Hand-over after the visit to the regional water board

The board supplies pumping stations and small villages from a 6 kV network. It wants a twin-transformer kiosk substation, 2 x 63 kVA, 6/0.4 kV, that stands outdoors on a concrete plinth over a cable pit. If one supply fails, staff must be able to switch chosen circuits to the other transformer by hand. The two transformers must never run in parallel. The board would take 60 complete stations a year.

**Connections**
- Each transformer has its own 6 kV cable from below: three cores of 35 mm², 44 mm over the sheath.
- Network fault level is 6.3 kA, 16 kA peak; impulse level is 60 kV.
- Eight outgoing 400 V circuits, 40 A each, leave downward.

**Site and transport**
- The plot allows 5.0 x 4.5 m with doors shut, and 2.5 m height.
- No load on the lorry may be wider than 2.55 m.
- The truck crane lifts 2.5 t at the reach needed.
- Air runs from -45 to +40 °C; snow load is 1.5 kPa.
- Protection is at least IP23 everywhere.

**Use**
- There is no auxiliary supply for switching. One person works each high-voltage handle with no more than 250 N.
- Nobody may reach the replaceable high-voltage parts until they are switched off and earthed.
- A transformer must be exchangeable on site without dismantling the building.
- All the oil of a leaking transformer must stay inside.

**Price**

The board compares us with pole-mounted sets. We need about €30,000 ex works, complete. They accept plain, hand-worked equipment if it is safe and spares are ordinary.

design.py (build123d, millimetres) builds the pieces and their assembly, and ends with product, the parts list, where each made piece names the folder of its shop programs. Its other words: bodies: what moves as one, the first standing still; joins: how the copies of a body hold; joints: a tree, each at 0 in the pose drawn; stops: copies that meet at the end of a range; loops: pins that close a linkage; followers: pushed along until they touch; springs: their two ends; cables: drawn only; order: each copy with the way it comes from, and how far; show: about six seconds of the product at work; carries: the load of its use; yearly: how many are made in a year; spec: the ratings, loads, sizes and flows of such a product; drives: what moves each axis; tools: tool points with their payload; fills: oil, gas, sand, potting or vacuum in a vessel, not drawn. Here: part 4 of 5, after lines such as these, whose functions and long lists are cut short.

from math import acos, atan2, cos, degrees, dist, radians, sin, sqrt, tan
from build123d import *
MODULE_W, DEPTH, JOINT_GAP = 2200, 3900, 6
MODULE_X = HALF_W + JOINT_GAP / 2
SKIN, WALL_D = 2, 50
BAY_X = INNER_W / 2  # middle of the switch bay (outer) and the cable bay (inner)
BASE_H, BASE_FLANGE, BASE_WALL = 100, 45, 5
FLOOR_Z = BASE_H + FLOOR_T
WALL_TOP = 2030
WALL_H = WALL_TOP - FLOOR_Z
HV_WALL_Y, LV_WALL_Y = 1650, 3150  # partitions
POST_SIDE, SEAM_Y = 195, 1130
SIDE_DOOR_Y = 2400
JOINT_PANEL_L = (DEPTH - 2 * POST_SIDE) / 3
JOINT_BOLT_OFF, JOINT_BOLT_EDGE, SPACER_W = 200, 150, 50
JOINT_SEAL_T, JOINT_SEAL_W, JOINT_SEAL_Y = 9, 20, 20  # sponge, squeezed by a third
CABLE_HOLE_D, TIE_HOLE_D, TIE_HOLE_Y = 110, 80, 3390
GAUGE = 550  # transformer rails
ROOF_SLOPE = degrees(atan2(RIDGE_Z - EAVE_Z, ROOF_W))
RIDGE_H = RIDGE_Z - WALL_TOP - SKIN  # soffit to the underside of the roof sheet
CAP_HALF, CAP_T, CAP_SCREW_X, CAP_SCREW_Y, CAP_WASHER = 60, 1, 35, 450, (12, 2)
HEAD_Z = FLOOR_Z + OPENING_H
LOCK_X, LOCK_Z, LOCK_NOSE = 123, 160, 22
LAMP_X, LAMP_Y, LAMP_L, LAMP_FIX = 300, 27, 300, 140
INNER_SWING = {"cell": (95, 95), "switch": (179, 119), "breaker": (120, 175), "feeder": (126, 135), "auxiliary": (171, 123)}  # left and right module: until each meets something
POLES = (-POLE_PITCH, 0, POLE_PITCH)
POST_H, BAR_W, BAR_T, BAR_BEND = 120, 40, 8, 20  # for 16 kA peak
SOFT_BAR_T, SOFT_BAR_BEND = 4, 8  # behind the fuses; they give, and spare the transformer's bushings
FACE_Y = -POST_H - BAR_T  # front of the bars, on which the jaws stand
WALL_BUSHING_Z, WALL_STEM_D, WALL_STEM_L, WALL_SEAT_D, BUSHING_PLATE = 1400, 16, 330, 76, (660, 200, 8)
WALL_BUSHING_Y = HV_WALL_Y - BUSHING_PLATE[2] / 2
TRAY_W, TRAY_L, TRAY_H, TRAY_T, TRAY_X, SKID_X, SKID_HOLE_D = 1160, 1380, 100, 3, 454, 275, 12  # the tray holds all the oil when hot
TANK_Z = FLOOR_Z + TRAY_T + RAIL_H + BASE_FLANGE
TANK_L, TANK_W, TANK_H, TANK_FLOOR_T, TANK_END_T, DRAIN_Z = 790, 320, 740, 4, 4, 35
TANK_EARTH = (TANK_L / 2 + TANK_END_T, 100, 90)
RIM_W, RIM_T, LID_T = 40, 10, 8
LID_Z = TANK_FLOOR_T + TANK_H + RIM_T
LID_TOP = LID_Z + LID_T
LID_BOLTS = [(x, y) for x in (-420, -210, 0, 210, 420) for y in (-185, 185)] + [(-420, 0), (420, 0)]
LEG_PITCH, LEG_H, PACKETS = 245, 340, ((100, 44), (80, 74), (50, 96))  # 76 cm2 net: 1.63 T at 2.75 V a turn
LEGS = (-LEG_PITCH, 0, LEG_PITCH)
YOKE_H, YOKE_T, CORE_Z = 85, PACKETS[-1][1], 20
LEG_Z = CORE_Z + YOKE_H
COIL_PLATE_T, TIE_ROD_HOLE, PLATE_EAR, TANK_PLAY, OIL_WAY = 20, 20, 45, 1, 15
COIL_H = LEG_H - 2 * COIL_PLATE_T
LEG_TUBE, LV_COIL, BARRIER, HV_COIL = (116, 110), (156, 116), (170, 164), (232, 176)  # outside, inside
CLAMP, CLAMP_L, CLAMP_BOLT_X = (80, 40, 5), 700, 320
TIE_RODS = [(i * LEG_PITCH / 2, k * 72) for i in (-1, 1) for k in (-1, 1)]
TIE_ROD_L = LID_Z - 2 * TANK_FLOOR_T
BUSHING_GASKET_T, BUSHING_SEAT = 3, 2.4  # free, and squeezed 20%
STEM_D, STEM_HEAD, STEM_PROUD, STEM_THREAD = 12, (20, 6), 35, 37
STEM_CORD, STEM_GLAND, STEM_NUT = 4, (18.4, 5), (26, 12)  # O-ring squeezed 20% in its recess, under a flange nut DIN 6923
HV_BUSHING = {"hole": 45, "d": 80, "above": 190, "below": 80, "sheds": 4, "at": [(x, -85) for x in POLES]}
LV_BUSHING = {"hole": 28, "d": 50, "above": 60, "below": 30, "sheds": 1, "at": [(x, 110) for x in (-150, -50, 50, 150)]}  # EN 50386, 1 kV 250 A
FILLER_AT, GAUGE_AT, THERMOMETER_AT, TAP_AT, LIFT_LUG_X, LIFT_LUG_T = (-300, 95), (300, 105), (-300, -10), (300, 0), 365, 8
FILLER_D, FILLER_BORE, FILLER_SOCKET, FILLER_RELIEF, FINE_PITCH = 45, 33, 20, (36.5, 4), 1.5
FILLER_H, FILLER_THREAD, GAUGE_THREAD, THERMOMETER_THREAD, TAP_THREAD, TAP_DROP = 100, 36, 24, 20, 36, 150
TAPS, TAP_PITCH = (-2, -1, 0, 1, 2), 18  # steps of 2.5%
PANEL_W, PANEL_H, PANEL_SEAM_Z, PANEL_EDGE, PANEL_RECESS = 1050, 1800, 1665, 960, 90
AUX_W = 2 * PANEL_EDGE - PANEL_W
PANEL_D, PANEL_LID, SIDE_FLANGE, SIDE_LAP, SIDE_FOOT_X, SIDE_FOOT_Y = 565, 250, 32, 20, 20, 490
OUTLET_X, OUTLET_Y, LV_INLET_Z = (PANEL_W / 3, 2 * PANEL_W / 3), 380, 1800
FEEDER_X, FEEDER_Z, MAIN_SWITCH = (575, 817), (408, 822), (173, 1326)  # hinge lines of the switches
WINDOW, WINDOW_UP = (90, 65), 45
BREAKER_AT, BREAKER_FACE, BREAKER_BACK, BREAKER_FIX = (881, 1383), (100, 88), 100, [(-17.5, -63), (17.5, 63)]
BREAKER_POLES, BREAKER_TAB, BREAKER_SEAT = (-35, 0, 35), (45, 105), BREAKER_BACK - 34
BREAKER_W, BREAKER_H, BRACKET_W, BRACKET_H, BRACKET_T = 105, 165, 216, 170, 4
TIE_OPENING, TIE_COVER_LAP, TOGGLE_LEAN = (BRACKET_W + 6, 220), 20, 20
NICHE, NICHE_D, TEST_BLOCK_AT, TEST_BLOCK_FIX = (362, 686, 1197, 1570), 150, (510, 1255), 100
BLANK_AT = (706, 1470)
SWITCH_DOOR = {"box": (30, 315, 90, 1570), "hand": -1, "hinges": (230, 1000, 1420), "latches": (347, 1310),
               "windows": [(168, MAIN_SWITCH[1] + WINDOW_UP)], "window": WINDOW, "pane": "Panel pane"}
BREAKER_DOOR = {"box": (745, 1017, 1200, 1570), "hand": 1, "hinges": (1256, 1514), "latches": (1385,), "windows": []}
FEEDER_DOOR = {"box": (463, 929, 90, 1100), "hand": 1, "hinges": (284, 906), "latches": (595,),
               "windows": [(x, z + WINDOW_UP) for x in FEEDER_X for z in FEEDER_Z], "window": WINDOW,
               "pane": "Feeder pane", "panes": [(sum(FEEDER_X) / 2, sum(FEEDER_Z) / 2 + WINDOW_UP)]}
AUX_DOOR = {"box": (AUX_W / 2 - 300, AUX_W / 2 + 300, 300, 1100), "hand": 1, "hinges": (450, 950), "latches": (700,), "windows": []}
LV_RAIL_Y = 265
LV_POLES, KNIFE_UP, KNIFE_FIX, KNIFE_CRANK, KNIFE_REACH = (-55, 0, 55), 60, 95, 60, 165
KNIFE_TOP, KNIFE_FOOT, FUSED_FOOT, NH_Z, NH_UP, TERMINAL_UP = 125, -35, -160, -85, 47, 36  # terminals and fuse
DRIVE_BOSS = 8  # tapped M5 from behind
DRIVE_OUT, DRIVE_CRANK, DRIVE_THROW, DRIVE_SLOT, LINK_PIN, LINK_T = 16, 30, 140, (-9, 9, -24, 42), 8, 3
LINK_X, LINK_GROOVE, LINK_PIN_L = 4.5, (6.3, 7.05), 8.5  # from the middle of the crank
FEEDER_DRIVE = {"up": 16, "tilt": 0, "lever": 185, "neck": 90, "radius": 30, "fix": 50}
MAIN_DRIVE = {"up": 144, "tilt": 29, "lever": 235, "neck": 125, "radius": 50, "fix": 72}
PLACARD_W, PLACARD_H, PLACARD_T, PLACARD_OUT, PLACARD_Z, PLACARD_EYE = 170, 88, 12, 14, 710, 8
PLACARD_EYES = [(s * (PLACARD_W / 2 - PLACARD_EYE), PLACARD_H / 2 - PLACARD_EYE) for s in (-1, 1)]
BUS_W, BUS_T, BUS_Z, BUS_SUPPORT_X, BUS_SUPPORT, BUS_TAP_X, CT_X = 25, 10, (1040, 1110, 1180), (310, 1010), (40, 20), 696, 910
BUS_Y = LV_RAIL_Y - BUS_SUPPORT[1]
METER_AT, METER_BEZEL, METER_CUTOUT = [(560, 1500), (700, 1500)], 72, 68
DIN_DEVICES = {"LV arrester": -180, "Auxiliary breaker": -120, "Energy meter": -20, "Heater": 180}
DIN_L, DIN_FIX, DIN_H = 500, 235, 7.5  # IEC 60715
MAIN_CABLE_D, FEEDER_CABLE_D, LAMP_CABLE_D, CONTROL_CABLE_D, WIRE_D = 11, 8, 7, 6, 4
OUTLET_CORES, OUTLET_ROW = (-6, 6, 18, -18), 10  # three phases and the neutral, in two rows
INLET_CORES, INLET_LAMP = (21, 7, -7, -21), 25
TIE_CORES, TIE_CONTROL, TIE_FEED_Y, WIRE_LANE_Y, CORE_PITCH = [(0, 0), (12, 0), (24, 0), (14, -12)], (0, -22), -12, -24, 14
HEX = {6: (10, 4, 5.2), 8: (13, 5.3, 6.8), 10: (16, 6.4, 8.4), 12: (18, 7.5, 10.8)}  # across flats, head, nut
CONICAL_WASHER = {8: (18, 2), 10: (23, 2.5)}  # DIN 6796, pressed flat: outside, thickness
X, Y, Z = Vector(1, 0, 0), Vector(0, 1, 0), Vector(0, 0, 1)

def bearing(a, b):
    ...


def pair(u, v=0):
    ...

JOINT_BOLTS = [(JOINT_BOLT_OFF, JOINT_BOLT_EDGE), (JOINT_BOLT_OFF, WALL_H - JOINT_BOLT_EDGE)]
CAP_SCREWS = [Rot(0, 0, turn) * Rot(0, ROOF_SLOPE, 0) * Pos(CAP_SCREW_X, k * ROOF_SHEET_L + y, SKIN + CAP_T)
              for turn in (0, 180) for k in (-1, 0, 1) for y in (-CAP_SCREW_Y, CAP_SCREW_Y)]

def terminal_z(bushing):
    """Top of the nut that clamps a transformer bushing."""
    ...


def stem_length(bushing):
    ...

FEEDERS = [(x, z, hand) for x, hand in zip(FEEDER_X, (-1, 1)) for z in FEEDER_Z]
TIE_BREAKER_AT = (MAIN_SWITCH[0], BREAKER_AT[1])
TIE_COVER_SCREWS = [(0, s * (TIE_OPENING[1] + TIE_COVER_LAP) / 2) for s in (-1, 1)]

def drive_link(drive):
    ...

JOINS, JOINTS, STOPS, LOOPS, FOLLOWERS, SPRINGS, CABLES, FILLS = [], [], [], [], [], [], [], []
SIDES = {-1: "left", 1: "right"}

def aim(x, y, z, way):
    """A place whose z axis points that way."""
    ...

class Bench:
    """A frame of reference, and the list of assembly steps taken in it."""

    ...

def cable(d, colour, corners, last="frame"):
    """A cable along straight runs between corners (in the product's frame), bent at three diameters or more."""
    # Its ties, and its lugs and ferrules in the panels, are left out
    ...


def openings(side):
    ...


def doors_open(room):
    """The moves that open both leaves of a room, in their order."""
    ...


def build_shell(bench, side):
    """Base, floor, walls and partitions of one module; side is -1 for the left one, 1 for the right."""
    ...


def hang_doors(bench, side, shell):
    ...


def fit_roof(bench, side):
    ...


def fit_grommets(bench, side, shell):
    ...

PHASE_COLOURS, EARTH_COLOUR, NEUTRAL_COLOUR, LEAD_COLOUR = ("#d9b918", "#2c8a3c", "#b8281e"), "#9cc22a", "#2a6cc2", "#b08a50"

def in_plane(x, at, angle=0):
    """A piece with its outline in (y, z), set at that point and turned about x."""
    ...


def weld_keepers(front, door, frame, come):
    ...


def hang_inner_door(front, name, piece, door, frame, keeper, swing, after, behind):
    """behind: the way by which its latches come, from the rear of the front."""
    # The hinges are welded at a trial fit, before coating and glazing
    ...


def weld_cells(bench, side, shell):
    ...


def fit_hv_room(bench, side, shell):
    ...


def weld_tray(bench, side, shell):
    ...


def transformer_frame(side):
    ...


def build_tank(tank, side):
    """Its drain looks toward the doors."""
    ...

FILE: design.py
def build_active_part(core, name):
    def clamp_yoke(z):
        for s in SIDES:
            core.put("Yoke clamp", Rot(0, 0, 90 - 90 * s) * Pos(0, YOKE_T / 2, z), Y * s * 200)
        grip = YOKE_T / 2 + CLAMP[2]
        core.fasten("Bolt M12x130", [(x, -grip, z) for x in (-CLAMP_BOLT_X, CLAMP_BOLT_X)], -Y, 150)
        core.fasten("Lock nut M12", [(x, grip, z) for x in (-CLAMP_BOLT_X, CLAMP_BOLT_X)], Y, 60)

    yoke = core.put("Core yoke", Pos(0, 0, CORE_Z))
    clamp_yoke(LEG_Z - CLAMP[0] / 2)
    legs = core.put_all("Core leg", [Pos(x, 0, LEG_Z) for x in LEGS], Z * 100, glue=yoke)  # held by varnish and bands, and so are the coils
    plate = core.put("Coil plate", Pos(0, 0, LEG_Z), Z * 400)
    for phase, x in zip("ABC", LEGS):
        coil = core.aside(Pos(x, 0, LEG_Z + COIL_PLATE_T))
        coil.put("Leg tube", Pos(), glue=plate)
        coil.put("LV winding", Pos(), "wound", glue=plate)
        core.bring(f"{name} LV coil {phase}", coil, Z * 400)
    for piece in ("Barrier tube", "HV winding"):
        core.put_all(piece, [Pos(x, 0, LEG_Z + COIL_PLATE_T) for x in LEGS], Z * 400, glue=plate)
    core.put("Coil plate", Pos(0, 0, LEG_Z + LEG_H - COIL_PLATE_T), Z * 100)
    core.put("Core yoke", Pos(0, 0, LEG_Z + LEG_H), Z * 100, glue=legs)
    clamp_yoke(LEG_Z + LEG_H + CLAMP[0] / 2)


def build_lid(top, name):
    lid = top.put("Tank lid", Pos(0, 0, LID_Z))
    top.put_all("Lifting lug", [Pos(x, 0, LID_TOP) for x in (-LIFT_LUG_X, LIFT_LUG_X)], Z * 60, weld=lid)
    top.put("Filler neck", Pos(*FILLER_AT, LID_TOP), Z * 60, weld=lid)
    top.put_all("Tie rod", [Pos(*at, LID_Z) for at in TIE_RODS], Z * -60, weld=lid)
    at = (*TAP_AT, LID_Z)
    unit = top.step([top.copy("Tap knob", Pos(at), f"{name} tap changer"), top.copy("Tap changer", Pos(at))], Z * -800)
    top.joint(f"{name} tap changer", "frame", at, Z, (-60, 60), holds_by=unit)
    top.put("Tap nut", Pos(*TAP_AT, LID_TOP), Z * 80)
    for kind, bushing in (("HV", HV_BUSHING), ("LV", LV_BUSHING)):
        seat = LID_TOP + BUSHING_SEAT
        for piece, z, come in ((f"{kind} bushing gasket", LID_TOP, 60), (f"{kind} outer porcelain", seat, 60), (f"{kind} inner porcelain", LID_Z, -60),
                               (f"{kind} stem", LID_Z - bushing["below"], -400), ("Stem seal", seat + bushing["above"] - STEM_GLAND[1] + STEM_CORD / 2, 60),
                               ("Stem nut", seat + bushing["above"], 60)):
            top.put_all(piece, [Pos(*at, z) for at in bushing["at"]], Z * come)
    top.put_all("Nut M12", [Pos(*at, LEG_Z + LEG_H + CLAMP[0]) for at in TIE_RODS], Z * -600)
    core = top.aside()
    build_active_part(core, name)
    top.bring(f"{name} active part", core, Z * -600)
    top.fasten("Lock nut M12", [(*at, LEG_Z - CLAMP[0]) for at in TIE_RODS], -Z)


def wire_transformer(tank):
    """Yyn0: the HV star point is made in the tap changer, the LV one on the fourth bushing."""
    coil_top, p = LEG_Z + COIL_PLATE_T + COIL_H, tank.point
    hv_head, lv_head = (LID_Z - bushing["below"] - 6 for bushing in (HV_BUSHING, LV_BUSHING))
    for k, x in enumerate(LEGS):
        (hx, hy), out = HV_BUSHING["at"][k], -HV_COIL[0] / 2 + 3
        cable(5, LEAD_COLOUR, [p(x, out, coil_top), p(x, out, 570), p(hx, hy, 640), p(hx, hy, hv_head)])
        for tap in TAPS:
            u, stud = x + 6 * tap, x + TAP_PITCH * tap
            cable(3, LEAD_COLOUR, [p(u, out + 14, coil_top), p(u, out + 14, 550), p(stud, -60, LID_Z - TAP_DROP), p(stud, -30, LID_Z - TAP_DROP)])
        for dx, (lx, ly), lane in ((-8, LV_BUSHING["at"][k], 108), (8, LV_BUSHING["at"][3], 122 + 10 * k)):
            cable(8, LEAD_COLOUR, [p(x + dx, 68, coil_top + 4), p(x + dx, 108, coil_top + 10), p(x + dx, 108, 490), p(x + dx, lane, 550), p(lx, lane, 640), p(lx, ly, 690), p(lx, ly, lv_head)])
    x, yoke_top = LEG_PITCH + 35, LEG_Z + LEG_H + YOKE_H  # the core is earthed once, to a bolt of its clamps
    cable(4, EARTH_COLOUR, [p(-x, 0, yoke_top), p(-x, 0, yoke_top + 25), p(-CLAMP_BOLT_X, 0, yoke_top + 25), p(-CLAMP_BOLT_X, 0, LEG_Z + LEG_H + CLAMP[0] / 2 + 6)])


def earth_transformer(tank):
    """The LV star point goes to the tank's earth stud, and that to a bolt on the housing's rail."""
    (x, y, z), (nx, ny), p = TANK_EARTH, LV_BUSHING["at"][3], tank.point
    nut, clear, high = x + 6.5, TANK_L / 2 + RIM_W + 25, terminal_z(LV_BUSHING) + 8
    cable(8, EARTH_COLOUR, [p(nx + 10, ny, high), p(nx + 60, ny, high), p(nx + 110, 160, high), p(clear, 160, high), p(clear, y, z + 160), p(nut, y, z + 60), p(nut, y, z + 5)])
    cable(8, EARTH_COLOUR, [p(nut, y + 5, z), p(nut, GAUGE / 2, z), p(SKID_X, GAUGE / 2, z), p(SKID_X, GAUGE / 2, BASE_WALL - BASE_FLANGE + CONICAL_WASHER[10][1] + HEX[10][1])])


def fit_transformer(bench, side):
    name, tank = SIDES[side], bench.aside(transformer_frame(side))
    build_tank(tank, side)
    top = tank.aside()
    build_lid(top, name)
    tank.bring(f"{name} lid", top, Z * 800)
    tank.fasten("Bolt M10x20", [(*at, LID_TOP) for at in LID_BOLTS], Z)
    for piece, at, z in (("Oil gauge", GAUGE_AT, 0), ("Thermometer", THERMOMETER_AT, 0), ("Relief valve", FILLER_AT, FILLER_H)):
        tank.put(piece, Pos(*at, LID_TOP + z), Z * 150)
    wire_transformer(tank)
    earth_transformer(tank)
    bench.bring(f"{name} transformer", tank, [Z * 10, X * side * 1200])
    tank = Bench(tank.at, bench.steps)
    tank.fasten("Contact bolt M10x20", [(i * SKID_X, k * GAUGE / 2, BASE_WALL - BASE_FLANGE) for i in SIDES for k in SIDES], Z)
    wall = bench.shifted(Pos(side * BAY_X, WALL_BUSHING_Y + WALL_STEM_L / 2, WALL_BUSHING_Z))
    wall.put_all("Transformer bar", [Pos(x, 0, 0) for x in POLES], Z * 60)
    wall.fasten("Contact bolt M10x25", [(x, SOFT_BAR_T, 0) for x in POLES], Y)
    tank.fasten("Stem nut", [(*at, terminal_z(HV_BUSHING) + SOFT_BAR_T) for at in HV_BUSHING["at"]], Z)
    tank.fasten("LV lug", [(*at, terminal_z(LV_BUSHING)) for at in LV_BUSHING["at"]], Z)
    tank.fasten("Stem nut", [(*at, terminal_z(LV_BUSHING) + 3) for at in LV_BUSHING["at"]], Z)


OVER_THE_RAILS, BY_THE_DOORS = [Z * 200, Y * 600], [Y * -80, Z * -300, X * -200, Y * -400]  # ways into a panel


def panel_frames(side):
    """Lower left corners of the main panel, by the outer wall, and of the auxiliary panel, by the joint."""
    main, auxiliary = (PANEL_EDGE - PANEL_W, -PANEL_EDGE) if side < 0 else (-PANEL_EDGE, PANEL_EDGE - AUX_W)
    return [openings(side)["LV"] * Pos(x, PANEL_RECESS, FLOOR_Z) for x in (main, auxiliary)]


def weld_panel(panel, front_piece, kind, width, rail_z):
    front = panel.put(front_piece, Pos())
    left = panel.put("Left panel side", Pos(SKIN, 0, 0) * Rot(0, 0, -90), Y * 100, weld=front)
    rails = panel.put_all(f"{kind} rail", [Pos(width / 2, LV_RAIL_Y, z) for z in rail_z], X * 60, weld=left)
    right = panel.put("Right panel side", Pos(width - SKIN, 0, 0) * Rot(0, 0, 90), Y * 300, weld=[front, *rails])
    panel.put(f"{kind} top", Pos(0, 0, PANEL_H), Z * 200, weld=[left, right])
    return front, rails, (left, right)


def fit_knife_switch(panel, name, kind, x, z, hand, after):
    drive = MAIN_DRIVE if kind == "Main" else FEEDER_DRIVE
    lever, link, blades = f"{name} lever", f"{name} link", f"{name} blades"
    front, pivot = panel.shifted(Pos(x + hand * KNIFE_REACH, 0, z)), (0, -DRIVE_OUT, drive["up"])
    handle = front.step([front.copy(f"{kind} drive lever", Pos(pivot), lever), front.copy(f"{kind} drive housing", Pos(pivot))], Y * -100)
    front.put_all("Screw M5x10", [aim(0, SKIN, drive["up"] + s * drive["fix"], Y) for s in SIDES], [Y * 40, Z * -20, Y * 560])
    base, hinge = panel.shifted(Pos(x, LV_RAIL_Y, z)), (0, -KNIFE_UP, 0)
    unit = base.aside()
    jaws = [unit.copy("Feeder switch jaws", Pos())] if kind == "Feeder" else []
    unit.step([unit.copy(f"{kind} switch blades", Pos(hinge) * Rot(0, 0, 90 - 90 * hand), blades), unit.copy(f"{kind} switch base", Pos()), *jaws], Z)
    if jaws:
        unit.put_all("LV fuse", [Pos(u, -NH_UP, NH_Z) for u in LV_POLES], Y * -60, clamp=jaws)
        by_the_door = [X * -hand * 90, Y * -400]
        unit_way, bolt_way, link_way = [Y * -100, *by_the_door], [Z * -40, Y * -400], [Y * 15, Z * 80, *by_the_door]
    else:
        unit_way, bolt_way, link_way = [Y * -20, *OVER_THE_RAILS], OVER_THE_RAILS, [Y * 600]
    base.bring(name, unit, unit_way)
    base.put_all("Bolt M8x12", [aim(u, -3, v, -Y) for u, v in pair(KNIFE_FIX)], [Y * -20, *bolt_way])
    near, far = drive_link(drive)
    front.put(f"{kind} link", in_plane(hand * LINK_X, near, bearing(near, far)), [X * hand * 10, *link_way], link)
    front.put("Clip 6", aim(hand * LINK_GROOVE[0], *near, X * hand) * Rot(0, 0, 180), Y * 30, lever)
    front.put("Clip 6", aim(hand * LINK_GROOVE[0], *far, X * hand), Y * -30, blades)
    front.joint(lever, "frame", pivot, X, (0, DRIVE_THROW), after=after, holds_by=handle)
    front.joint(link, lever, (hand * LINK_X, *near), X)
    base.joint(blades, "frame", hinge, X)
    front.loop(link, blades, (hand * LINK_X, *far))


def fit_breaker(panel, name, at, closed):
    case, pivot, lean = panel.shifted(Pos(at[0], 0, at[1])), (0, 18, 0), -TOGGLE_LEAN if closed else TOGGLE_LEAN
    unit = case.step([case.copy("Breaker toggle", Pos(pivot) * Rot(lean, 0, 0), name), case.copy("Breaker case", Pos())], Y * -150)
    case.fasten("Screw M4x40", [(x, BREAKER_SEAT, z) for x, z in BREAKER_FIX], -Y, 100)
    case.joint(name, "frame", pivot, X, sorted((0, -2 * lean)), holds_by=unit)


def build_main_panel(panel, side, moves):
    name = SIDES[side]
    front, rails, _ = weld_panel(panel, "Panel front", "Panel", PANEL_W, (*FEEDER_Z, MAIN_SWITCH[1]))
    x0, x1, z0, z1 = NICHE
    panel.put("Meter niche", Pos((x0 + x1) / 2, NICHE_D + SKIN, (z0 + z1) / 2) * Rot(0, 0, 180), [Y * 40, Z * 190, Y * 600], weld=front)
    panel.put("Breaker bracket", Pos(BREAKER_AT[0], BREAKER_BACK, BREAKER_AT[1]), Y * -350, weld=rails[2])
    doors = (("switch", SWITCH_DOOR), ("breaker", BREAKER_DOOR), ("feeder", FEEDER_DOOR))
    keepers = {kind: weld_keepers(panel, door, front, Y * 40)[0] for kind, door in doors}

    panel.put_all("Bus support", [Pos(x, BUS_Y, FEEDER_Z[1]) for x in BUS_SUPPORT_X], BY_THE_DOORS)
    panel.put_all("Bolt M8x30", [aim(x, BUS_Y, z, -Y) for x in BUS_SUPPORT_X for z in (FEEDER_Z[1], MAIN_SWITCH[1])], BY_THE_DOORS)
    for phase, z in zip("ABC", BUS_Z):
        bus = panel.aside(Pos(0, BUS_Y, z))
        bar = bus.put("LV busbar", Pos(BUS_TAP_X, 0, 0))
        bus.put("Current transformer", Pos(CT_X, -BUS_T / 2, 0), X * 200, clamp=bar)
        panel.bring(f"{name} busbar {phase}", bus, [Y * -80, Z * (sum(FEEDER_Z) / 2 - z), X * -20, Y * 700])
    panel.put_all("Contact bolt M8x30", [aim(x, BUS_Y - BUS_T, z, -Y) for x in BUS_SUPPORT_X for z in BUS_Z], BY_THE_DOORS)
    panel.put_all("Contact bolt M8x14", [aim(BUS_TAP_X, BUS_Y - BUS_T, z, -Y) for z in BUS_Z], BY_THE_DOORS)
    panel.put("Neutral bar", Pos(MAIN_SWITCH[0], LV_RAIL_Y, FEEDER_Z[0]), Y * -300)
    panel.fasten("Contact bolt M8x20", [(MAIN_SWITCH[0] + x, LV_RAIL_Y - BUS_T, FEEDER_Z[0]) for x in (-KNIFE_FIX, KNIFE_FIX)], -Y)

    fit_knife_switch(panel, f"{name} incomer", "Main", *MAIN_SWITCH, 1, moves)
    for k, feeder in enumerate(FEEDERS, 1):
        fit_knife_switch(panel, f"{name} feeder {k}", "Feeder", *feeder, moves)
    fit_breaker(panel, f"{name} breaker", BREAKER_AT, True)
    x, z = TEST_BLOCK_AT
    panel.put("Test block", Pos(x, NICHE_D, z), Y * -250)
    panel.fasten("Tapping screw", [(x + s * TEST_BLOCK_FIX, NICHE_D - 4, z) for s in SIDES], -Y)
    x, z = BLANK_AT
    panel.put("Blanking plate", Pos(x, 0, z), Y * -60)
    panel.fasten("Tapping screw", [(x, -SKIN, z + s * MAIN_DRIVE["fix"]) for s in SIDES], -Y)
    for kind, door in doors:
        behind = Y * 600 if door is FEEDER_DOOR else [Y * 36, *OVER_THE_RAILS]
        swung = {"placards": 25} if door is FEEDER_DOOR and side < 0 else {}
        hang_inner_door(panel, f"{name} {kind} door", f"{kind.title()} door", door, front, keepers[kind], INNER_SWING[kind][side > 0], {**moves, **swung}, behind)


def build_auxiliary_panel(panel, side, moves):
    name = SIDES[side]
    front, rails, sides = weld_panel(panel, "Tie switch front" if side < 0 else "Tie breaker front", "Auxiliary", AUX_W, (FEEDER_Z[1], MAIN_SWITCH[1]))
    keeper, = weld_keepers(panel, AUX_DOOR, front, Y * 40)
    if side < 0:
        panel.put("Panel pane", Pos(MAIN_SWITCH[0], SKIN, MAIN_SWITCH[1] + WINDOW_UP), Y * 40, glue=front)
        fit_knife_switch(panel, "tie switch", "Main", *MAIN_SWITCH, 1, moves)
    else:
        x, z = TIE_BREAKER_AT
        panel.put("Breaker bracket", Pos(x, BREAKER_BACK, z), Y * -350, weld=rails[1])
        fit_breaker(panel, "tie breaker", TIE_BREAKER_AT, False)
        panel.put("Tie breaker cover", Pos(x, -SKIN, z), Y * -60)
        panel.fasten("Tapping screw", [(x + u, -SKIN, z + v) for u, v in TIE_COVER_SCREWS], -Y)
    rail = panel.shifted(Pos(AUX_W / 2, LV_RAIL_Y, FEEDER_Z[1]))
    din = rail.put("DIN rail", Pos(), Y * -350)
    rail.fasten("Screw M5x10", [(x, -1, z) for x, z in pair(DIN_FIX)], -Y)
    for piece, x in DIN_DEVICES.items():
        rail.put(piece, Pos(x, -DIN_H, 0), Y * -350, snap=din)
    for piece, (x, z) in zip(("Voltmeter", "Ammeter"), METER_AT):
        panel.put(piece, Pos(x, 0, z), Y * -100, snap=front)
    hang_inner_door(panel, f"{name} auxiliary door", "Auxiliary door", AUX_DOOR, front, keeper, INNER_SWING["auxiliary"][side > 0], moves, Y * 600)
    return sides


def fit_lv_room(bench, side):
    moves = doors_open(f"{SIDES[side]} LV")
    main, auxiliary = map(bench.aside, panel_frames(side))
    build_main_panel(main, side, moves)
    by_main, by_joint = build_auxiliary_panel(auxiliary, side, moves)[::side]
    for kind, panel, width in (("main", main, PANEL_W), ("auxiliary", auxiliary, AUX_W)):
        bench.bring(f"{SIDES[side]} {kind} panel", panel, [Y * -60, Z * 2000])
        for x, way in ((SIDE_FOOT_X, 1), (width - SIDE_FOOT_X, -1)):
            Bench(panel.at, bench.steps).put("Bolt M10x20", Pos(x, SIDE_FOOT_Y, SKIN), [Z * 40, X * way * 50, Z * 2000])
    for piece, x, wall in (("Twin side grommet", PANEL_EDGE - PANEL_W, by_main), ("Side grommet", -PANEL_EDGE, by_joint)):
        bench.fasten(piece, [(side * (x + 2 * SKIN), TIE_HOLE_Y, FLOOR_Z + WALL_H / 2)], X * side, snap=wall)


def hang_placards(panel):
    """Their cord lies over the drive of the upper right feeder, behind its lever."""
    x, z, hand = FEEDERS[-1]
    hung = panel.shifted(Pos(x + hand * KNIFE_REACH, -PLACARD_OUT, PLACARD_Z))
    hung.put("Safety placards", Pos(), Y * -200, "placards")
    top = Vector(0, PLACARD_OUT - 6, z + FEEDER_DRIVE["up"] + FEEDER_DRIVE["fix"] + 7 - PLACARD_Z)
    hung.joint("placards", "frame", top, -Y, slack=True)
    left, right = (Vector(u, 0, v) for u, v in PLACARD_EYES)
    cord = (("placards", left, top - left), ("frame", top, X), ("placards", right, right - top))
    CABLES.append({"d": 2, "finish": "white plastic", "through": [[body, hung.point(*at), hung.way(way.normalized())] for body, at, way in cord]})

TERMINAL_Y, CROSS_Y = LV_RAIL_Y - TERMINAL_UP, 190  # CROSS_Y: where cables run across, behind the niche
BOLT_Y, TAIL_Y = BUS_Y - BUS_T - CONICAL_WASHER[8][1] - HEX[8][1], BUS_Y + 2  # heads and tails of the busbars' bolts
FOOT_BOLT_Z = SKIN + HEX[10][1]
DUCT_Y, DUCT_Z = DEPTH - PANEL_RECESS - TIE_HOLE_Y, WALL_H / 2  # the holes through the panels' sides and the joint wall
NEUTRAL_BOLTS = [(MAIN_SWITCH[0] + x, LV_RAIL_Y - BUS_T - 6, FEEDER_Z[0] + 6) for x in (-KNIFE_FIX, KNIFE_FIX)]


def wiring_frames(side):
    module = Pos(side * MODULE_X, 0, 0)
    return [Bench(module * place).point for place in (*panel_frames(side), transformer_frame(side))]


def in_duct(place):
    return DUCT_Y + place[0], DUCT_Z + place[1]


def tie_terminal(side, k, end):
    """Pole k's upper (1) or lower (-1) terminal on the tie's knife switch (left module) or breaker (right)."""
    if side < 0:
        return MAIN_SWITCH[0] + LV_POLES[k], TERMINAL_Y - 1, MAIN_SWITCH[1] + (KNIFE_TOP if end > 0 else KNIFE_FOOT) + 7 * end
    return TIE_BREAKER_AT[0] + BREAKER_POLES[k], BREAKER_TAB[0], TIE_BREAKER_AT[1] + end * BREAKER_TAB[1]


def outlet(z, hand, core):
    """Where a core of a feeder's cable passes the floor; its neutral is core 3."""
    return OUTLET_X[hand > 0] + OUTLET_CORES[core], OUTLET_Y + (OUTLET_ROW if z == FEEDER_Z[1] else -OUTLET_ROW)


def wire_incomer(side):
    """From the transformer to the knife switch and the neutral bar, on to the breaker, and from that to the busbars."""
    main, _, tank = wiring_frames(side)
    lug_z, inlet_y = terminal_z(LV_BUSHING) + 6.5, LV_WALL_Y - SIDE_DOOR_Y
    for k, ((x, y), colour) in enumerate(zip(LV_BUSHING["at"], (*PHASE_COLOURS, NEUTRAL_COLOUR))):
        high = LV_INLET_Z + INLET_CORES[k]
        start = [tank(x, y + 46, lug_z), tank(x, 450, lug_z), tank(x, 450, high - TANK_Z), tank(0, inlet_y - 70, high - TANK_Z), tank(0, inlet_y + 80, high - TANK_Z)]
        z = high - FLOOR_Z
        if k < 3:
            u, v, w = tie_terminal(-1, k, 1)
            cable(MAIN_CABLE_D, colour, start + [main(u, 400, z), main(u, v, z), main(u, v, w)])
        else:
            u, v, w = NEUTRAL_BOLTS[0]
            cable(MAIN_CABLE_D, colour, start + [main(u, 340, z), main(u, 340, w + 120), main(u, v, w + 120), main(u, v, w)])
    for k, (colour, bus_z) in enumerate(zip(PHASE_COLOURS, BUS_Z)):
        (u, v, w), pole, (tab_y, tab_z) = tie_terminal(-1, k, -1), BREAKER_AT[0] + BREAKER_POLES[k], BREAKER_TAB
        low, riser, top = 1215 + CORE_PITCH * k, 740 - CORE_PITCH * k, 1590 + CORE_PITCH * k
        cable(MAIN_CABLE_D, colour, [main(u, v, w), main(u, v, low), main(300, CROSS_Y, low), main(riser, CROSS_Y, low), main(riser, CROSS_Y, top),
                                     main(pole, CROSS_Y, top), main(pole, tab_y, top), main(pole, tab_y, BREAKER_AT[1] + tab_z)])
        cable(MAIN_CABLE_D, colour, [main(pole, tab_y, BREAKER_AT[1] - tab_z), main(pole, tab_y, bus_z), main(BUS_SUPPORT_X[1], 140, bus_z), main(BUS_SUPPORT_X[1], BOLT_Y, bus_z)])


def wire_feeders(side):
    """From the busbars to each fuse-switch, and from it and the neutral bar out through the floor."""
    main = wiring_frames(side)[0]
    for x, z, hand in FEEDERS:
        for k, (colour, bus_z) in enumerate(zip(PHASE_COLOURS, BUS_Z)):
            u, v, drop = x + LV_POLES[k], 195 - 10 * k, BUS_TAP_X + hand * (8 + 10 * k)
            way = [main(BUS_TAP_X, v, bus_z), main(u, v, bus_z)] if z == FEEDER_Z[1] else [main(drop, v, bus_z), main(drop, v, z + 220)]
            cable(FEEDER_CABLE_D, colour, [main(BUS_TAP_X, BOLT_Y, bus_z), *way, main(u, v, z + KNIFE_TOP), main(u, TERMINAL_Y, z + KNIFE_TOP)])
            foot, low, (out_x, out_y) = z + FUSED_FOOT - 7, 120 - CORE_PITCH * k, outlet(z, hand, k)
            cable(FEEDER_CABLE_D, "black", [main(u, TERMINAL_Y, foot), main(u, TERMINAL_Y, foot - 50), main(u, out_y, foot - 50), main(u, out_y, low), main(out_x, out_y, low), main(out_x, out_y, -80)])
        (u, v, _), (out_x, out_y) = NEUTRAL_BOLTS[hand > 0], outlet(z, hand, 3)
        apart = (out_y - OUTLET_Y) / 2
        low = 70 + apart + CORE_PITCH * hand
        cable(FEEDER_CABLE_D, NEUTRAL_COLOUR, [main(u + apart, v, FEEDER_Z[0] - 5), main(u + apart, v, low), main(out_x, v, low), main(out_x, out_y, low), main(out_x, out_y, -80)])


def wire_tie():
    """From each module's busbars to its half of the tie, and from the knife switch through the joint wall to the breaker."""
    for k, (colour, bus_z) in enumerate(zip(PHASE_COLOURS, BUS_Z)):
        halves = []
        for side in SIDES:
            main, aux, _ = wiring_frames(side)
            (u, v, w), x, y, z = tie_terminal(side, k, 1), 220 - CORE_PITCH * k, DUCT_Y + TIE_FEED_Y, DUCT_Z + side * CORE_PITCH * (1 - k)
            cable(MAIN_CABLE_D, colour, [main(BUS_SUPPORT_X[0], BOLT_Y, bus_z), main(BUS_SUPPORT_X[0], CROSS_Y, bus_z), main(x, CROSS_Y, bus_z), main(x, y, bus_z + 20), main(x, y, z),
                                         aux(u, y, z), aux(u, y, 1580), aux(u, v, 1580), aux(u, v, w)])
            (u, v, w), (y, z) = tie_terminal(side, k, -1), in_duct(TIE_CORES[k])
            halves.append([aux(u, v, w), aux(u, v, 1150), aux(u, 330, 1150), aux(u + side * 80, 330, 1150 - 40 * k), aux(u + side * 80, y, 1150 - 40 * k), aux(u + side * 80, y, z)])
        cable(MAIN_CABLE_D, colour, halves[0] + halves[1][::-1])
    (u, v, w), (y, z) = NEUTRAL_BOLTS[1], in_duct(TIE_CORES[3])
    halves = [[main(u, v, w), main(u, v, w + 120), main(u, y, w + 120), main(u, y, z)] for main, _, _ in map(wiring_frames, SIDES)]
    cable(MAIN_CABLE_D, NEUTRAL_COLOUR, halves[0] + halves[1][::-1])


def wire_interlock():
    """Two of three: the auxiliary contacts of both incomers lie in series with the tie breaker's shunt trip."""
    aux, (lane_y, lane_z), behind = wiring_frames(1)[1], in_duct(TIE_CONTROL), DUCT_Y + 60

    def from_breaker(point, at, hand, k):
        x, y, z, back = at[0] + hand * 80, 65 - 7 * k, at[1], at[1] - 105 - 7 * k
        return [point(at[0] + hand * BREAKER_W / 2, y, z), point(x, y, z), point(x, y, back), point(x + 7 * k, behind, back), point(x + 7 * k, behind, lane_z - 7 * k), point(x + 7 * k, lane_y, lane_z - 7 * k)]

    for k, side in enumerate(SIDES):
        cable(CONTROL_CABLE_D, "white", from_breaker(wiring_frames(side)[0], BREAKER_AT, -1, k) + from_breaker(aux, TIE_BREAKER_AT, -1, k)[::-1])
    x, y, z = AUX_W / 2 + DIN_DEVICES["Auxiliary breaker"], LV_RAIL_Y - DIN_H - 15, FEEDER_Z[1]
    drop = TIE_BREAKER_AT[0] - 66
    cable(CONTROL_CABLE_D, "white", from_breaker(aux, TIE_BREAKER_AT, -1, 2)[:-2] + [aux(drop, behind, z - 70), aux(x, y, z - 70), aux(x, y, z - 45)])


def wire_metering(side):
    """The current transformers' secondaries and the busbars' voltages to the test block; its tails for the supplier's own meter are bridged."""
    main, (bx, bz) = wiring_frames(side)[0], TEST_BLOCK_AT
    for k, bus_z in enumerate(BUS_Z):
        u, y = bx + 7 * (k - 1), 320 - 7 * k
        cable(5, "white", [main(CT_X, BUS_Y - BUS_T / 2 + 33, bus_z), main(CT_X, y, bus_z), main(CT_X - 60, y, bus_z + 20), main(u, y, bus_z + 20), main(u, y, bz), main(u, NICHE_D, bz)])
        lane, z = y - 30, bz - 7
        cable(WIRE_D, PHASE_COLOURS[k], [main(BUS_TAP_X, TAIL_Y, bus_z + 2), main(BUS_TAP_X, lane, bus_z + 2), main(u, lane, bus_z + 2), main(u, lane, z), main(u, NICHE_D, z)])
        loop = [(bx - 70 + 25 * k, 0, 31), (bx - 70 + 25 * k, 0, 60), (bx + 10 * k - 10, -12, 190 + 15 * k), (bx - 60 + 10 * k, -24, 200 + 15 * k), (bx + 20 + 25 * k, 0, 60), (bx + 20 + 25 * k, 0, 31)]
        cable(3, "white", [main(u, NICHE_D - 13 - 4 * k + v, bz + w) for u, v, w in loop])
    for u in range(bx - 76, bx + 60, 32):  # links of the voltage circuits
        cable(3, "white", [main(u + across, NICHE_D - 24, bz - down) for across, down in ((0, 31), (0, 50), (22, 50), (22, 31))])


def wire_auxiliaries(side):
    main, aux, tank = wiring_frames(side)
    y, z, drop_y, lane_y = LV_RAIL_Y - DIN_H - 25, FEEDER_Z[1], DUCT_Y - 75, DUCT_Y + WIRE_LANE_Y

    def lead(device, end, across=0, reach=90):
        """Out of a rail device's upper (1) or lower (-1) terminal."""
        x = AUX_W / 2 + DIN_DEVICES[device] + across
        return [aux(x, y, z + 45 * end), aux(x, y, z + reach * end)]

    def duct(x, start_z, device, across, lane):
        """From behind the main panel's rails, through the sides, to a device's upper terminal."""
        u, w = AUX_W / 2 + DIN_DEVICES[device] + across, DUCT_Z + lane
        return [main(x, drop_y, start_z), main(x, drop_y, w), main(x, lane_y, w), aux(u, lane_y, w), aux(u, y, w), aux(u, y, z + 45)]

    bx, bz = TEST_BLOCK_AT
    for k, (colour, bus_z) in enumerate(zip(PHASE_COLOURS, BUS_Z)):
        cable(WIRE_D, colour, [main(BUS_TAP_X + 2, TAIL_Y, bus_z), *duct(BUS_TAP_X + 2 + 6 * k, bus_z, "LV arrester", 18 * (k - 1), 5 + 5 * k)])
    cable(WIRE_D, PHASE_COLOURS[0], [main(BUS_TAP_X - 2, TAIL_Y, BUS_Z[0]), *duct(BUS_TAP_X - 4, BUS_Z[0], "Auxiliary breaker", 0, 0)])
    cable(LAMP_CABLE_D, "white", [main(bx, NICHE_D, bz + 8), *duct(bx, bz + 8, "Energy meter", 0, -7)])
    u, v, w = NEUTRAL_BOLTS[1]
    cable(WIRE_D, NEUTRAL_COLOUR, [main(u + 6, v, w), main(u + 25, v, w + 140), *duct(u + 25, w + 140, "Energy meter", 45, -14)])
    cable(CONTROL_CABLE_D, "white", lead("Auxiliary breaker", -1, reach=110) + lead("Heater", -1, -30, 110)[::-1])
    cable(WIRE_D, NEUTRAL_COLOUR, lead("Energy meter", 1, -50, 75) + lead("Auxiliary breaker", 1, 6, 75)[::-1])
    for device, across, end in (("LV arrester", 0, -1), ("Heater", 18, 1)):
        screw = AUX_W / 2 + end * DIN_FIX
        cable(WIRE_D, EARTH_COLOUR, lead(device, -1, across) + [aux(screw, y, z - 90), aux(screw, y, z), aux(screw, LV_RAIL_Y - 5, z)])
    for panel, d, (u, v, w) in ((aux, WIRE_D, (AUX_W / 2 - DIN_FIX - 4, LV_RAIL_Y - 4, z)), (main, FEEDER_CABLE_D, (NEUTRAL_BOLTS[0][0] - 6, NEUTRAL_BOLTS[0][1], FEEDER_Z[0]))):
        cable(d, EARTH_COLOUR, [panel(u, v, w), panel(SIDE_FOOT_X, v, w), panel(SIDE_FOOT_X, v, 100), panel(SIDE_FOOT_X, SIDE_FOOT_Y, 100), panel(SIDE_FOOT_X, SIDE_FOOT_Y, FOOT_BOLT_Z)])
    for (u, w), across in zip(METER_AT, (15, 30)):
        cable(CONTROL_CABLE_D, "white", lead("Energy meter", 1, across, 200) + [aux(u, y, z + 400), aux(u, y, w), aux(u, 50, w)])
    lv_wall, side_wall = (Bench(Pos(side * MODULE_X, 0, 0) * openings(side)[room]).point for room in ("LV", "transformer"))
    u, high, lamp_z, lamp_y, rear = AUX_W / 2 + DIN_DEVICES["Auxiliary breaker"], PANEL_H + 50, HEAD_Z - 12, LAMP_Y + 15, DUCT_Y + 90
    rise = [[*lead("Auxiliary breaker", -1, across), aux(u + across, rear, z - 90), aux(u + across, rear, high)] for across in (-6, 6)]
    cable(LAMP_CABLE_D, "white", rise[0] + [lv_wall(LAMP_X, 75, FLOOR_Z + high), lv_wall(LAMP_X, 75, lamp_z), lv_wall(LAMP_X, lamp_y, lamp_z)])
    x, inlet_y, inlet_z = side * INLET_LAMP, LV_WALL_Y - SIDE_DOOR_Y, LV_INLET_Z - TANK_Z
    cable(LAMP_CABLE_D, "white", rise[1] + [tank(x, inlet_y + 50, FLOOR_Z + high - TANK_Z), tank(x, inlet_y + 50, inlet_z), tank(x, inlet_y - 50, inlet_z),
                                            side_wall(LAMP_X, 110, lamp_z), side_wall(LAMP_X, lamp_y, lamp_z)])


def build_substation():
    """Each module is fitted out from above; then the two are bolted together and roofed."""
    site, shells = Bench(), {}
    bolt_y = [POST_SIDE + (k + 0.5) * JOINT_PANEL_L - JOINT_BOLT_OFF for k in (0, 2)]
    for side in SIDES:
        module = Bench(Pos(side * MODULE_X, 0, 0))
        shell = shells[side] = build_shell(module, side)
        weld_cells(module, side, shell)
        weld_tray(module, side, shell)
        fit_grommets(module, side, shell)
        fit_hv_room(module, side, shell)
        fit_transformer(module, side)
        fit_lv_room(module, side)
        if side < 0:
            hang_placards(module.shifted(panel_frames(side)[0]))
        for wire in (wire_incomer, wire_feeders, wire_metering, wire_auxiliaries):
            wire(side)
        hang_doors(module, side, shell)
        site.bring(f"{SIDES[side]} module", module, X * 100 + Z * 2300)
        if side < 0:
            for y, post in ((JOINT_SEAL_Y, shell["jambs"]["HV"][1]), (DEPTH - JOINT_SEAL_Y, shell["jambs"]["LV"][0])):
                site.put("Joint seal", Pos(0, y, FLOOR_Z), X * 50, glue=post)
    grip = JOINT_GAP / 2 + SKIN
    site.fasten("Bolt M12x25", [(-grip, y, FLOOR_Z + z) for y in bolt_y for _, z in JOINT_BOLTS], -X)
    site.fasten("Nut M12", [(grip, y, FLOOR_Z + z) for y in bolt_y for _, z in JOINT_BOLTS], X)
    site.fasten("Tie grommet", [(grip, TIE_HOLE_Y, FLOOR_Z + WALL_H / 2)], X, snap=shells[-1]["tie wall"])
    wire_tie()
    wire_interlock()
    for side in SIDES:
        fit_roof(site.shifted(Pos(side * MODULE_X, 0, 0)), side)
    ridge = site.shifted(Pos(0, DEPTH / 2, WALL_TOP + RIDGE_H))
    ridge.put("Ridge cap", Pos(), Z * 50)  # bedded in butyl sealant
    for side, screws in ((1, CAP_SCREWS[:6]), (-1, CAP_SCREWS[6:])):
        ridge.put_all("Sealing screw", screws, Z.rotate(Axis.Y, side * ROOF_SLOPE) * 40)
    return site.steps


ORDER = build_substation()

S235, DC01, COPPER, ALUMINIUM = "mild steel S235", "steel DC01", "copper ETP", "aluminium 6101-T6"
ZINC, GLAZE, PAPER = "zinc steel", "#5a2c1c plastic", "#b8935a plastic"
GREY, BLUE, NAVY, LIGHT, TANK = "#8b847d paint", "#154a7d paint", "#112f58 paint", "#cfcfca paint", "#7d8a84 paint"


def made(material, finish, **more):
    return {"material": material, "finish": finish, **more}


def bought(name, finish, material, grams, **more):
    return {"bought": name, "finish": finish, "material": material, "grams": grams, **more}


def thread(male, d, pitch, start, end):
    return {"male": male, "d": d, "pitch": pitch, "from": list(start), "to": list(end)}


def contact_bolt(d, length, pitch, grams):
    return bought(f"hexagon bolt M{d}x{length} with captive conical washer", ZINC, "bolt steel 23MnB4", grams,
                  threads=[thread(True, d, pitch, (0, 0, 0), (0, 0, CONICAL_WASHER[d][1] - length))])


def post_threads(height):
    return [thread(False, 10, 1.5, (0, 0, 0), (0, 0, 24)), thread(False, 10, 1.5, (0, 0, height), (0, 0, height - 24))]


def stem_threads(bushing):
    return [thread(True, STEM_D, 1.75, (0, 0, stem_length(bushing)), (0, 0, stem_length(bushing) - STEM_THREAD))]


def drive_threads(drive):
    return [thread(False, 5, 0.8, (0, DRIVE_OUT, s * drive["fix"]), (0, DRIVE_OUT - DRIVE_BOSS, s * drive["fix"])) for s in SIDES]


PIECES = {
    # Base, walls and roof
    "Base channel": made(S235, NAVY),
    "Cross member": made(S235, BLUE),
    "HV floor": made(S235, NAVY),
    "Transformer floor": made(S235, NAVY),
    "LV floor": made(S235, NAVY),
    "Switch pad": made(S235, NAVY),
    "Panel pad": made(S235, NAVY),
    "Right post": made(S235, GREY),
    "Left post": made(S235, GREY),
    "Front side panel": made(S235, GREY),
    "Middle side panel": made(S235, GREY),
    "Rear side panel": made(S235, GREY),
    "Port side panel": made(S235, GREY),
    "Port cover": made(S235, "black paint"),
    "Joint panel": made(S235, GREY),
    "Middle joint panel": made(S235, GREY),
    "Tie joint panel": made(S235, GREY),
    "Joint spacer": made(S235, GREY),
    "Partition": made(S235, GREY),
    "Bushing partition": made(S235, GREY),
    "Cable partition": made(S235, GREY),
    "End header": made(S235, GREY),
    "Side header": made(S235, GREY),
    "Jamb gutter": made(S235, GREY),
    "End gutter": made(S235, GREY),
    "Side gutter": made(S235, GREY),
    "Boss": made(S235, NAVY),
    "Right gable": made(S235, GREY),
    "Left gable": made(S235, GREY),
    "Eave fascia": made(S235, GREY),
    "Ridge beam": made(S235, GREY),
    "Rafter": made(S235, GREY),
    "Roof sheet": made(S235, GREY),
    "End skirt": made(S235, GREY),
    "Side skirt": made(S235, GREY),
    "Roof cleat": made(S235, GREY),
    "Ridge cap": made(S235, GREY),
    "End door seal": bought("EPDM sponge door seal 10 x 6, self-adhesive, 7.6 m", "black rubber", "foam", 180),
    "Side door seal": bought("EPDM sponge door seal 10 x 6, self-adhesive, 6.1 m", "black rubber", "foam", 150),
    "Joint seal": bought("EPDM sponge strip 20 x 9, self-adhesive, 1.9 m", "black rubber", "foam", 60),
    "HV grommet": bought("cable grommet for hole 110, wall 4, one cable 44", "black rubber", "rubber EPDM", 60),
    "Floor grommet": bought("cable grommet for hole 110, wall 4, with membrane", "black rubber", "rubber EPDM", 60),
    "Partition grommet": bought("cable grommet for hole 110, wall 2, with membrane", "black rubber", "rubber EPDM", 55),
    "Tie grommet": bought("cable grommet for hole 80, wall 10, with membrane", "black rubber", "rubber EPDM", 50),
    "Side grommet": bought("open grommet for hole 80, wall 2", "black rubber", "rubber EPDM", 25),
    "Twin side grommet": bought("open grommet for hole 80, wall 8", "black rubber", "rubber EPDM", 35),
    "Lamp": bought("LED batten lamp 230 V 5 W with switch", "white plastic", "PC", 150),
    # Outer doors
    "Right end leaf": made(DC01, BLUE),
    "Left end leaf": made(DC01, BLUE),
    "Rear leaf": made(DC01, BLUE),
    "Right side leaf": made(DC01, BLUE),
    "Left side leaf": made(DC01, BLUE),
    "Leaf stiffener": made(DC01, BLUE),
    "Vent screen": made(DC01, BLUE),
    "Cover strip": made(DC01, BLUE),
    "Rear strip": made(DC01, BLUE),
    "Pull handle": made(S235, BLUE),
    "Hinge pin half": bought("weld-on drop hinge 18 x 80", GREY, S235, 105),
    "Hinge socket half": bought("weld-on drop hinge 18 x 80", BLUE, S235, 70),
    "Lock case": bought("weld-on cam lock with keyed barrel", ZINC, S235, 450, threads=[thread(True, LOCK_NOSE, 1.5, (0, 0, 0), (0, -6, 0))]),
    "Lock cam": bought("weld-on cam lock with keyed barrel", ZINC, S235, 370),
    "Lock escutcheon": bought("lock escutcheon nut M22 x 1.5", "chrome", "zinc", 50, threads=[thread(False, LOCK_NOSE, 1.5, (0, 0, 0), (0, -6, 0))]),
    "Keys": bought("two keys on a ring", "chrome", "nickel silver", 30),
    "Slide bolt case": bought("weld-on spring slide bolt 10 mm", ZINC, S235, 160),
    "Slide bolt": bought("weld-on spring slide bolt 10 mm", ZINC, S235, 85),
    "Earth stud": bought("weld-on earth terminal M6 with nut", ZINC, S235, 9),
    "Warning sign": bought("warning triangle 150, self-adhesive plate", "#e8c02a plastic", "PVC", 15),
    "Label plate": bought("label plate 345 x 112", "#5f8fbb paint", "aluminium 5052-H32", 100),
    # Fasteners
    "Bolt M8x12": {"bought": "ISO4017 M8x12"},
    "Bolt M8x20": {"bought": "ISO4017 M8x20"},
    "Bolt M8x30": {"bought": "ISO4017 M8x30"},
    "Bolt M10x20": {"bought": "ISO4017 M10x20"},
    "Bolt M10x25": {"bought": "ISO4017 M10x25"},
    "Bolt M12x16": {"bought": "ISO4017 M12x16"},
    "Bolt M12x25": {"bought": "ISO4017 M12x25"},
    "Bolt M12x130": {"bought": "ISO4017 M12x130", "finish": "steel"},
    "Contact bolt M8x14": contact_bolt(8, 14, 1.25, 15),
    "Contact bolt M8x20": contact_bolt(8, 20, 1.25, 17),
    "Contact bolt M8x30": contact_bolt(8, 30, 1.25, 20),
    "Contact bolt M10x20": contact_bolt(10, 20, 1.5, 30),
    "Contact bolt M10x25": contact_bolt(10, 25, 1.5, 32),
    "Contact bolt M10x30": contact_bolt(10, 30, 1.5, 35),
    "Clip 6": {"bought": "DIN6799 6"},
    "Clip 10": {"bought": "DIN6799 10"},
    "Lock nut M8": {"bought": "ISO7040 M8"},
    "Lock nut M12": {"bought": "ISO7040 M12"},
    "Nut M10": {"bought": "ISO4032 M10"},
    "Nut M12": {"bought": "ISO4032 M12"},
    "Rivet 4x3": {"bought": "RIVET 4x3"},
    "Rivet 4x4": {"bought": "RIVET 4x4"},
    "Rivet 8x12.5": {"bought": "RIVET 8x12.5"},
    "Screw M4x40": {"bought": "ISO7045 M4x40"},
    "Screw M5x10": {"bought": "ISO7045 M5x10"},
    "Screw M6x20": {"bought": "ISO7045 M6x20"},
    "Roof screw": {"bought": "ISO7380 M8x12", "finish": ZINC},
    "Tapping screw": {"bought": "TAPPING 4.2x13"},
    "Sealing screw": bought("tapping screw 4.2 x 13 with bonded EPDM washer", ZINC, "bolt steel 23MnB4", 3, threads=[thread(True, 4.2, -1.4, (0, 0, 0), (0, 0, CAP_WASHER[1] - 13))]),
    # Inner doors
    "Cell door": made(DC01, LIGHT),
    "Switch door": made(DC01, LIGHT),
    "Breaker door": made(DC01, LIGHT),
    "Feeder door": made(DC01, LIGHT),
    "Auxiliary door": made(DC01, LIGHT),
    "Keeper": made(DC01, LIGHT),
    "Cell pane": made("PC", "clear"),
    "Panel pane": made("acrylic", "#2c2c30 plastic"),
    "Feeder pane": made("acrylic", "#2c2c30 plastic"),
    "Flag hinge pin half": bought("weld-on flag hinge 10 x 30", LIGHT, S235, 18),
    "Flag hinge eye half": bought("weld-on flag hinge 10 x 30", LIGHT, S235, 12),
    "Latch body": bought("snap-in quarter-turn latch 30", "black plastic", "PA6", 20),
    "Latch cam": bought("snap-in quarter-turn latch 30", "chrome", "zinc", 45),
    # HV room
    "Switch cell front": made(DC01, LIGHT),
    "Cable cell front": made(DC01, LIGHT),
    "Cable cell cover": made(DC01, LIGHT),
    "Bay divider": made(S235, GREY),
    "Arrester rail": made(S235, GREY),
    "Cleat rail": made(S235, GREY),
    "Cable saddle": made(DC01, ZINC),
    "Right cheek": made(DC01, TANK),
    "Left cheek": made(DC01, TANK),
    "Switch rail": made(S235, TANK),
    "Shaft bush": made("bronze CuSn12", "bronze"),
    "Switch shaft": made(S235, TANK),
    "Pole crank": made(S235, TANK),
    "Drive crank": made(S235, TANK),
    "Crank pin": made(S235, TANK),
    "Stop pin": made(S235, TANK),
    "Anchor pin": made(S235, TANK),
    "Toggle spring": made("spring steel", "blackened steel"),
    "Blocking cam": made(S235, TANK),
    "Blocking rod": made(S235, ZINC),
    "Rod guide": made(S235, TANK),
    "Hand lever": made(S235, "#b8281e paint"),
    "Door peg": made(S235, "#b8281e paint"),
    "Lever lug": made(S235, LIGHT),
    "Drive strut": made(S235, LIGHT),
    "Lever pin": made("steel C45", ZINC),
    "Main drive rod": made(S235, ZINC),
    "Earth drive rod": made(S235, ZINC),
    "Pole link": made("G10 laminate", "#8a9a5a plastic"),
    "Main blade": made(COPPER, "copper"),
    "Earthing blade": made(COPPER, "copper"),
    "Contact jaw": made("copper CuCr1Zr", "copper"),  # both jaws from age-hardened strip
    "Arcing jaw": made("copper CuCr1Zr", "copper"),
    "Fuse clip": made("phosphor bronze", "silver", flexible=True),
    "Arc chute": made("acetal (POM)", "#e8e4d8 plastic"),
    "Hinge pad": made(ALUMINIUM, "aluminium"),
    "Top bar": made(ALUMINIUM, "aluminium"),
    "Outgoing bar": made(ALUMINIUM, "aluminium"),
    "Short busbar": made(ALUMINIUM, "aluminium"),
    "Middle busbar": made(ALUMINIUM, "aluminium"),
    "Long busbar": made(ALUMINIUM, "aluminium"),
    "Transformer bar": made("aluminium 1350", "aluminium"),
    "Bushing plate": made(S235, ZINC),
    "Wall bushing": made("porcelain", GLAZE),
    "Wall stem": made(COPPER, "copper"),
    "Lever grip": bought("push-on grip for flat bar 24 x 8", "black rubber", "rubber", 60),
    "Key lock case": bought("weld-on trapped-key bolt lock 8 mm", ZINC, S235, 75),
    "Key lock bolt": bought("weld-on trapped-key bolt lock 8 mm", "stainless steel", "stainless steel 304", 60),
    "Post insulator": bought("porcelain post insulator 10 kV 3.75 kN, 120 high, M10", GLAZE, "porcelain", 1100, threads=post_threads(POST_H)),
    "Surge arrester": bought("metal-oxide surge arrester 6 kV 10 kA, M10", "#8a3a30 rubber", "silicone", 900, threads=post_threads(-FACE_Y)),
    "HV fuse": bought("HV fuse 7.2 kV 16 A, IEC 60282-1, 292", "#ece8dc plastic", "porcelain", 1600),
    "Cable breakout": bought("heat-shrink cable breakout boot, three cores, 10 kV", "#8a2a1e rubber", "rubber EPDM", 110),
    "HV lug": bought("crimp lug 35 mm2 M10", ZINC, "copper", 35),
    # Transformer
    "Oil tray": made(S235, GREY),
    "Transformer rail": made(S235, GREY),
    "Tank skid": made(S235, TANK),
    "Tank floor": made(S235, TANK),
    "Tank end": made(S235, TANK),
    "Drain tank end": made(S235, TANK),
    "Corrugated wall": made(DC01, TANK),
    "Tank rim": made(S235, TANK),
    "Lid gasket": made("rubber NBR", "black rubber"),
    "Tank lid": made(S235, TANK),
    "Lifting lug": made(S235, TANK),
    "Filler neck": made(S235, TANK),
    "HV outer porcelain": made("porcelain", GLAZE),
    "HV inner porcelain": made("porcelain", GLAZE),
    "HV bushing gasket": made("rubber NBR", "black rubber"),
    "HV stem": made("brass C260", "brass", threads=stem_threads(HV_BUSHING)),
    "LV outer porcelain": made("porcelain", GLAZE),
    "LV inner porcelain": made("porcelain", GLAZE),
    "LV bushing gasket": made("rubber NBR", "black rubber"),
    "LV stem": made("brass C260", "brass", threads=stem_threads(LV_BUSHING)),
    "Core leg": made("grain-oriented electrical steel", "steel"),
    "Core yoke": made("grain-oriented electrical steel", "steel"),
    "Yoke clamp": made(S235, "#2a5aa0 paint"),
    "Coil plate": made("laminated pressboard", PAPER),
    "Leg tube": made("insulation winding", PAPER),
    "Barrier tube": made("insulation winding", PAPER),
    "LV winding": made("aluminium winding", PAPER),
    "HV winding": made("aluminium winding", PAPER),
    "Stem seal": {"bought": f"ORING {STEM_D}x{STEM_CORD}", "material": "rubber NBR"},
    "Stem nut": bought("brass flange nut M12, DIN 6923", "brass", "brass C360", 22, threads=[thread(False, STEM_D, 1.75, (0, 0, 0), (0, 0, STEM_NUT[1]))]),
    "Oil plug": bought("collar plug M12 with bonded NBR seal", ZINC, S235, 25, threads=[thread(True, 12, 1.75, (0, 0, 0), (0, 0, -12))]),
    "Tie rod": {"bought": f"ROD M12x{TIE_ROD_L}", "finish": "steel"},
    "Tap changer": bought("off-circuit tap changer 10 kV 30 A, five positions", "#7a4a28 plastic", "phenolic laminate", 1500, threads=[thread(True, TAP_THREAD, FINE_PITCH, (0, 0, 0), (0, 0, 20))]),
    "Tap knob": bought("off-circuit tap changer 10 kV 30 A, five positions", "black plastic", "PA6-GF30", 60),
    "Tap nut": bought("gland nut M36 x 1.5", "brass", "brass C360", 70, threads=[thread(False, TAP_THREAD, FINE_PITCH, (0, 0, 0), (0, 0, 10))]),
    "Relief valve": bought("pressure and vacuum relief valve 0.3 bar M36 x 1.5 with its seal", "brass", "brass C360", 350, threads=[thread(True, FILLER_THREAD, FINE_PITCH, (0, 0, 0), (0, 0, -14))]),
    "Oil gauge": bought("float oil level gauge M24 x 1.5 with its seal", "clear", "PC", 110, threads=[thread(True, GAUGE_THREAD, FINE_PITCH, (0, 0, 0), (0, 0, -10))]),
    "Thermometer": bought("dial thermometer 0 to 120 C, M20 x 1.5 with its seal", "stainless steel", "stainless steel 304", 180, threads=[thread(True, THERMOMETER_THREAD, FINE_PITCH, (0, 0, 0), (0, 0, -10))]),
    "LV lug": bought("crimp lug 35 mm2 M12", ZINC, "copper", 35),
    # LV room
    "Panel front": made(DC01, LIGHT),
    "Tie switch front": made(DC01, LIGHT),
    "Tie breaker front": made(DC01, LIGHT),
    "Tie breaker cover": made(DC01, LIGHT),
    "Right panel side": made(DC01, LIGHT),
    "Left panel side": made(DC01, LIGHT),
    "Panel top": made(DC01, LIGHT),
    "Auxiliary top": made(DC01, LIGHT),
    "Panel rail": made(S235, LIGHT),
    "Auxiliary rail": made(S235, LIGHT),
    "Meter niche": made(DC01, LIGHT),
    "Blanking plate": made(DC01, LIGHT),
    "Breaker bracket": made(DC01, LIGHT),
    "Feeder link": made(S235, ZINC),
    "Main link": made(S235, ZINC),
    "Bus support": made("GPO-3 laminate", "#a83228 plastic"),
    "LV busbar": made(COPPER, "copper"),
    "Neutral bar": made(COPPER, "copper"),
    "Feeder switch base": bought("three-pole knife fuse-switch 400 V 100 A for size 00 fuses", "#c9c4b4 plastic", "BMC", 2600),
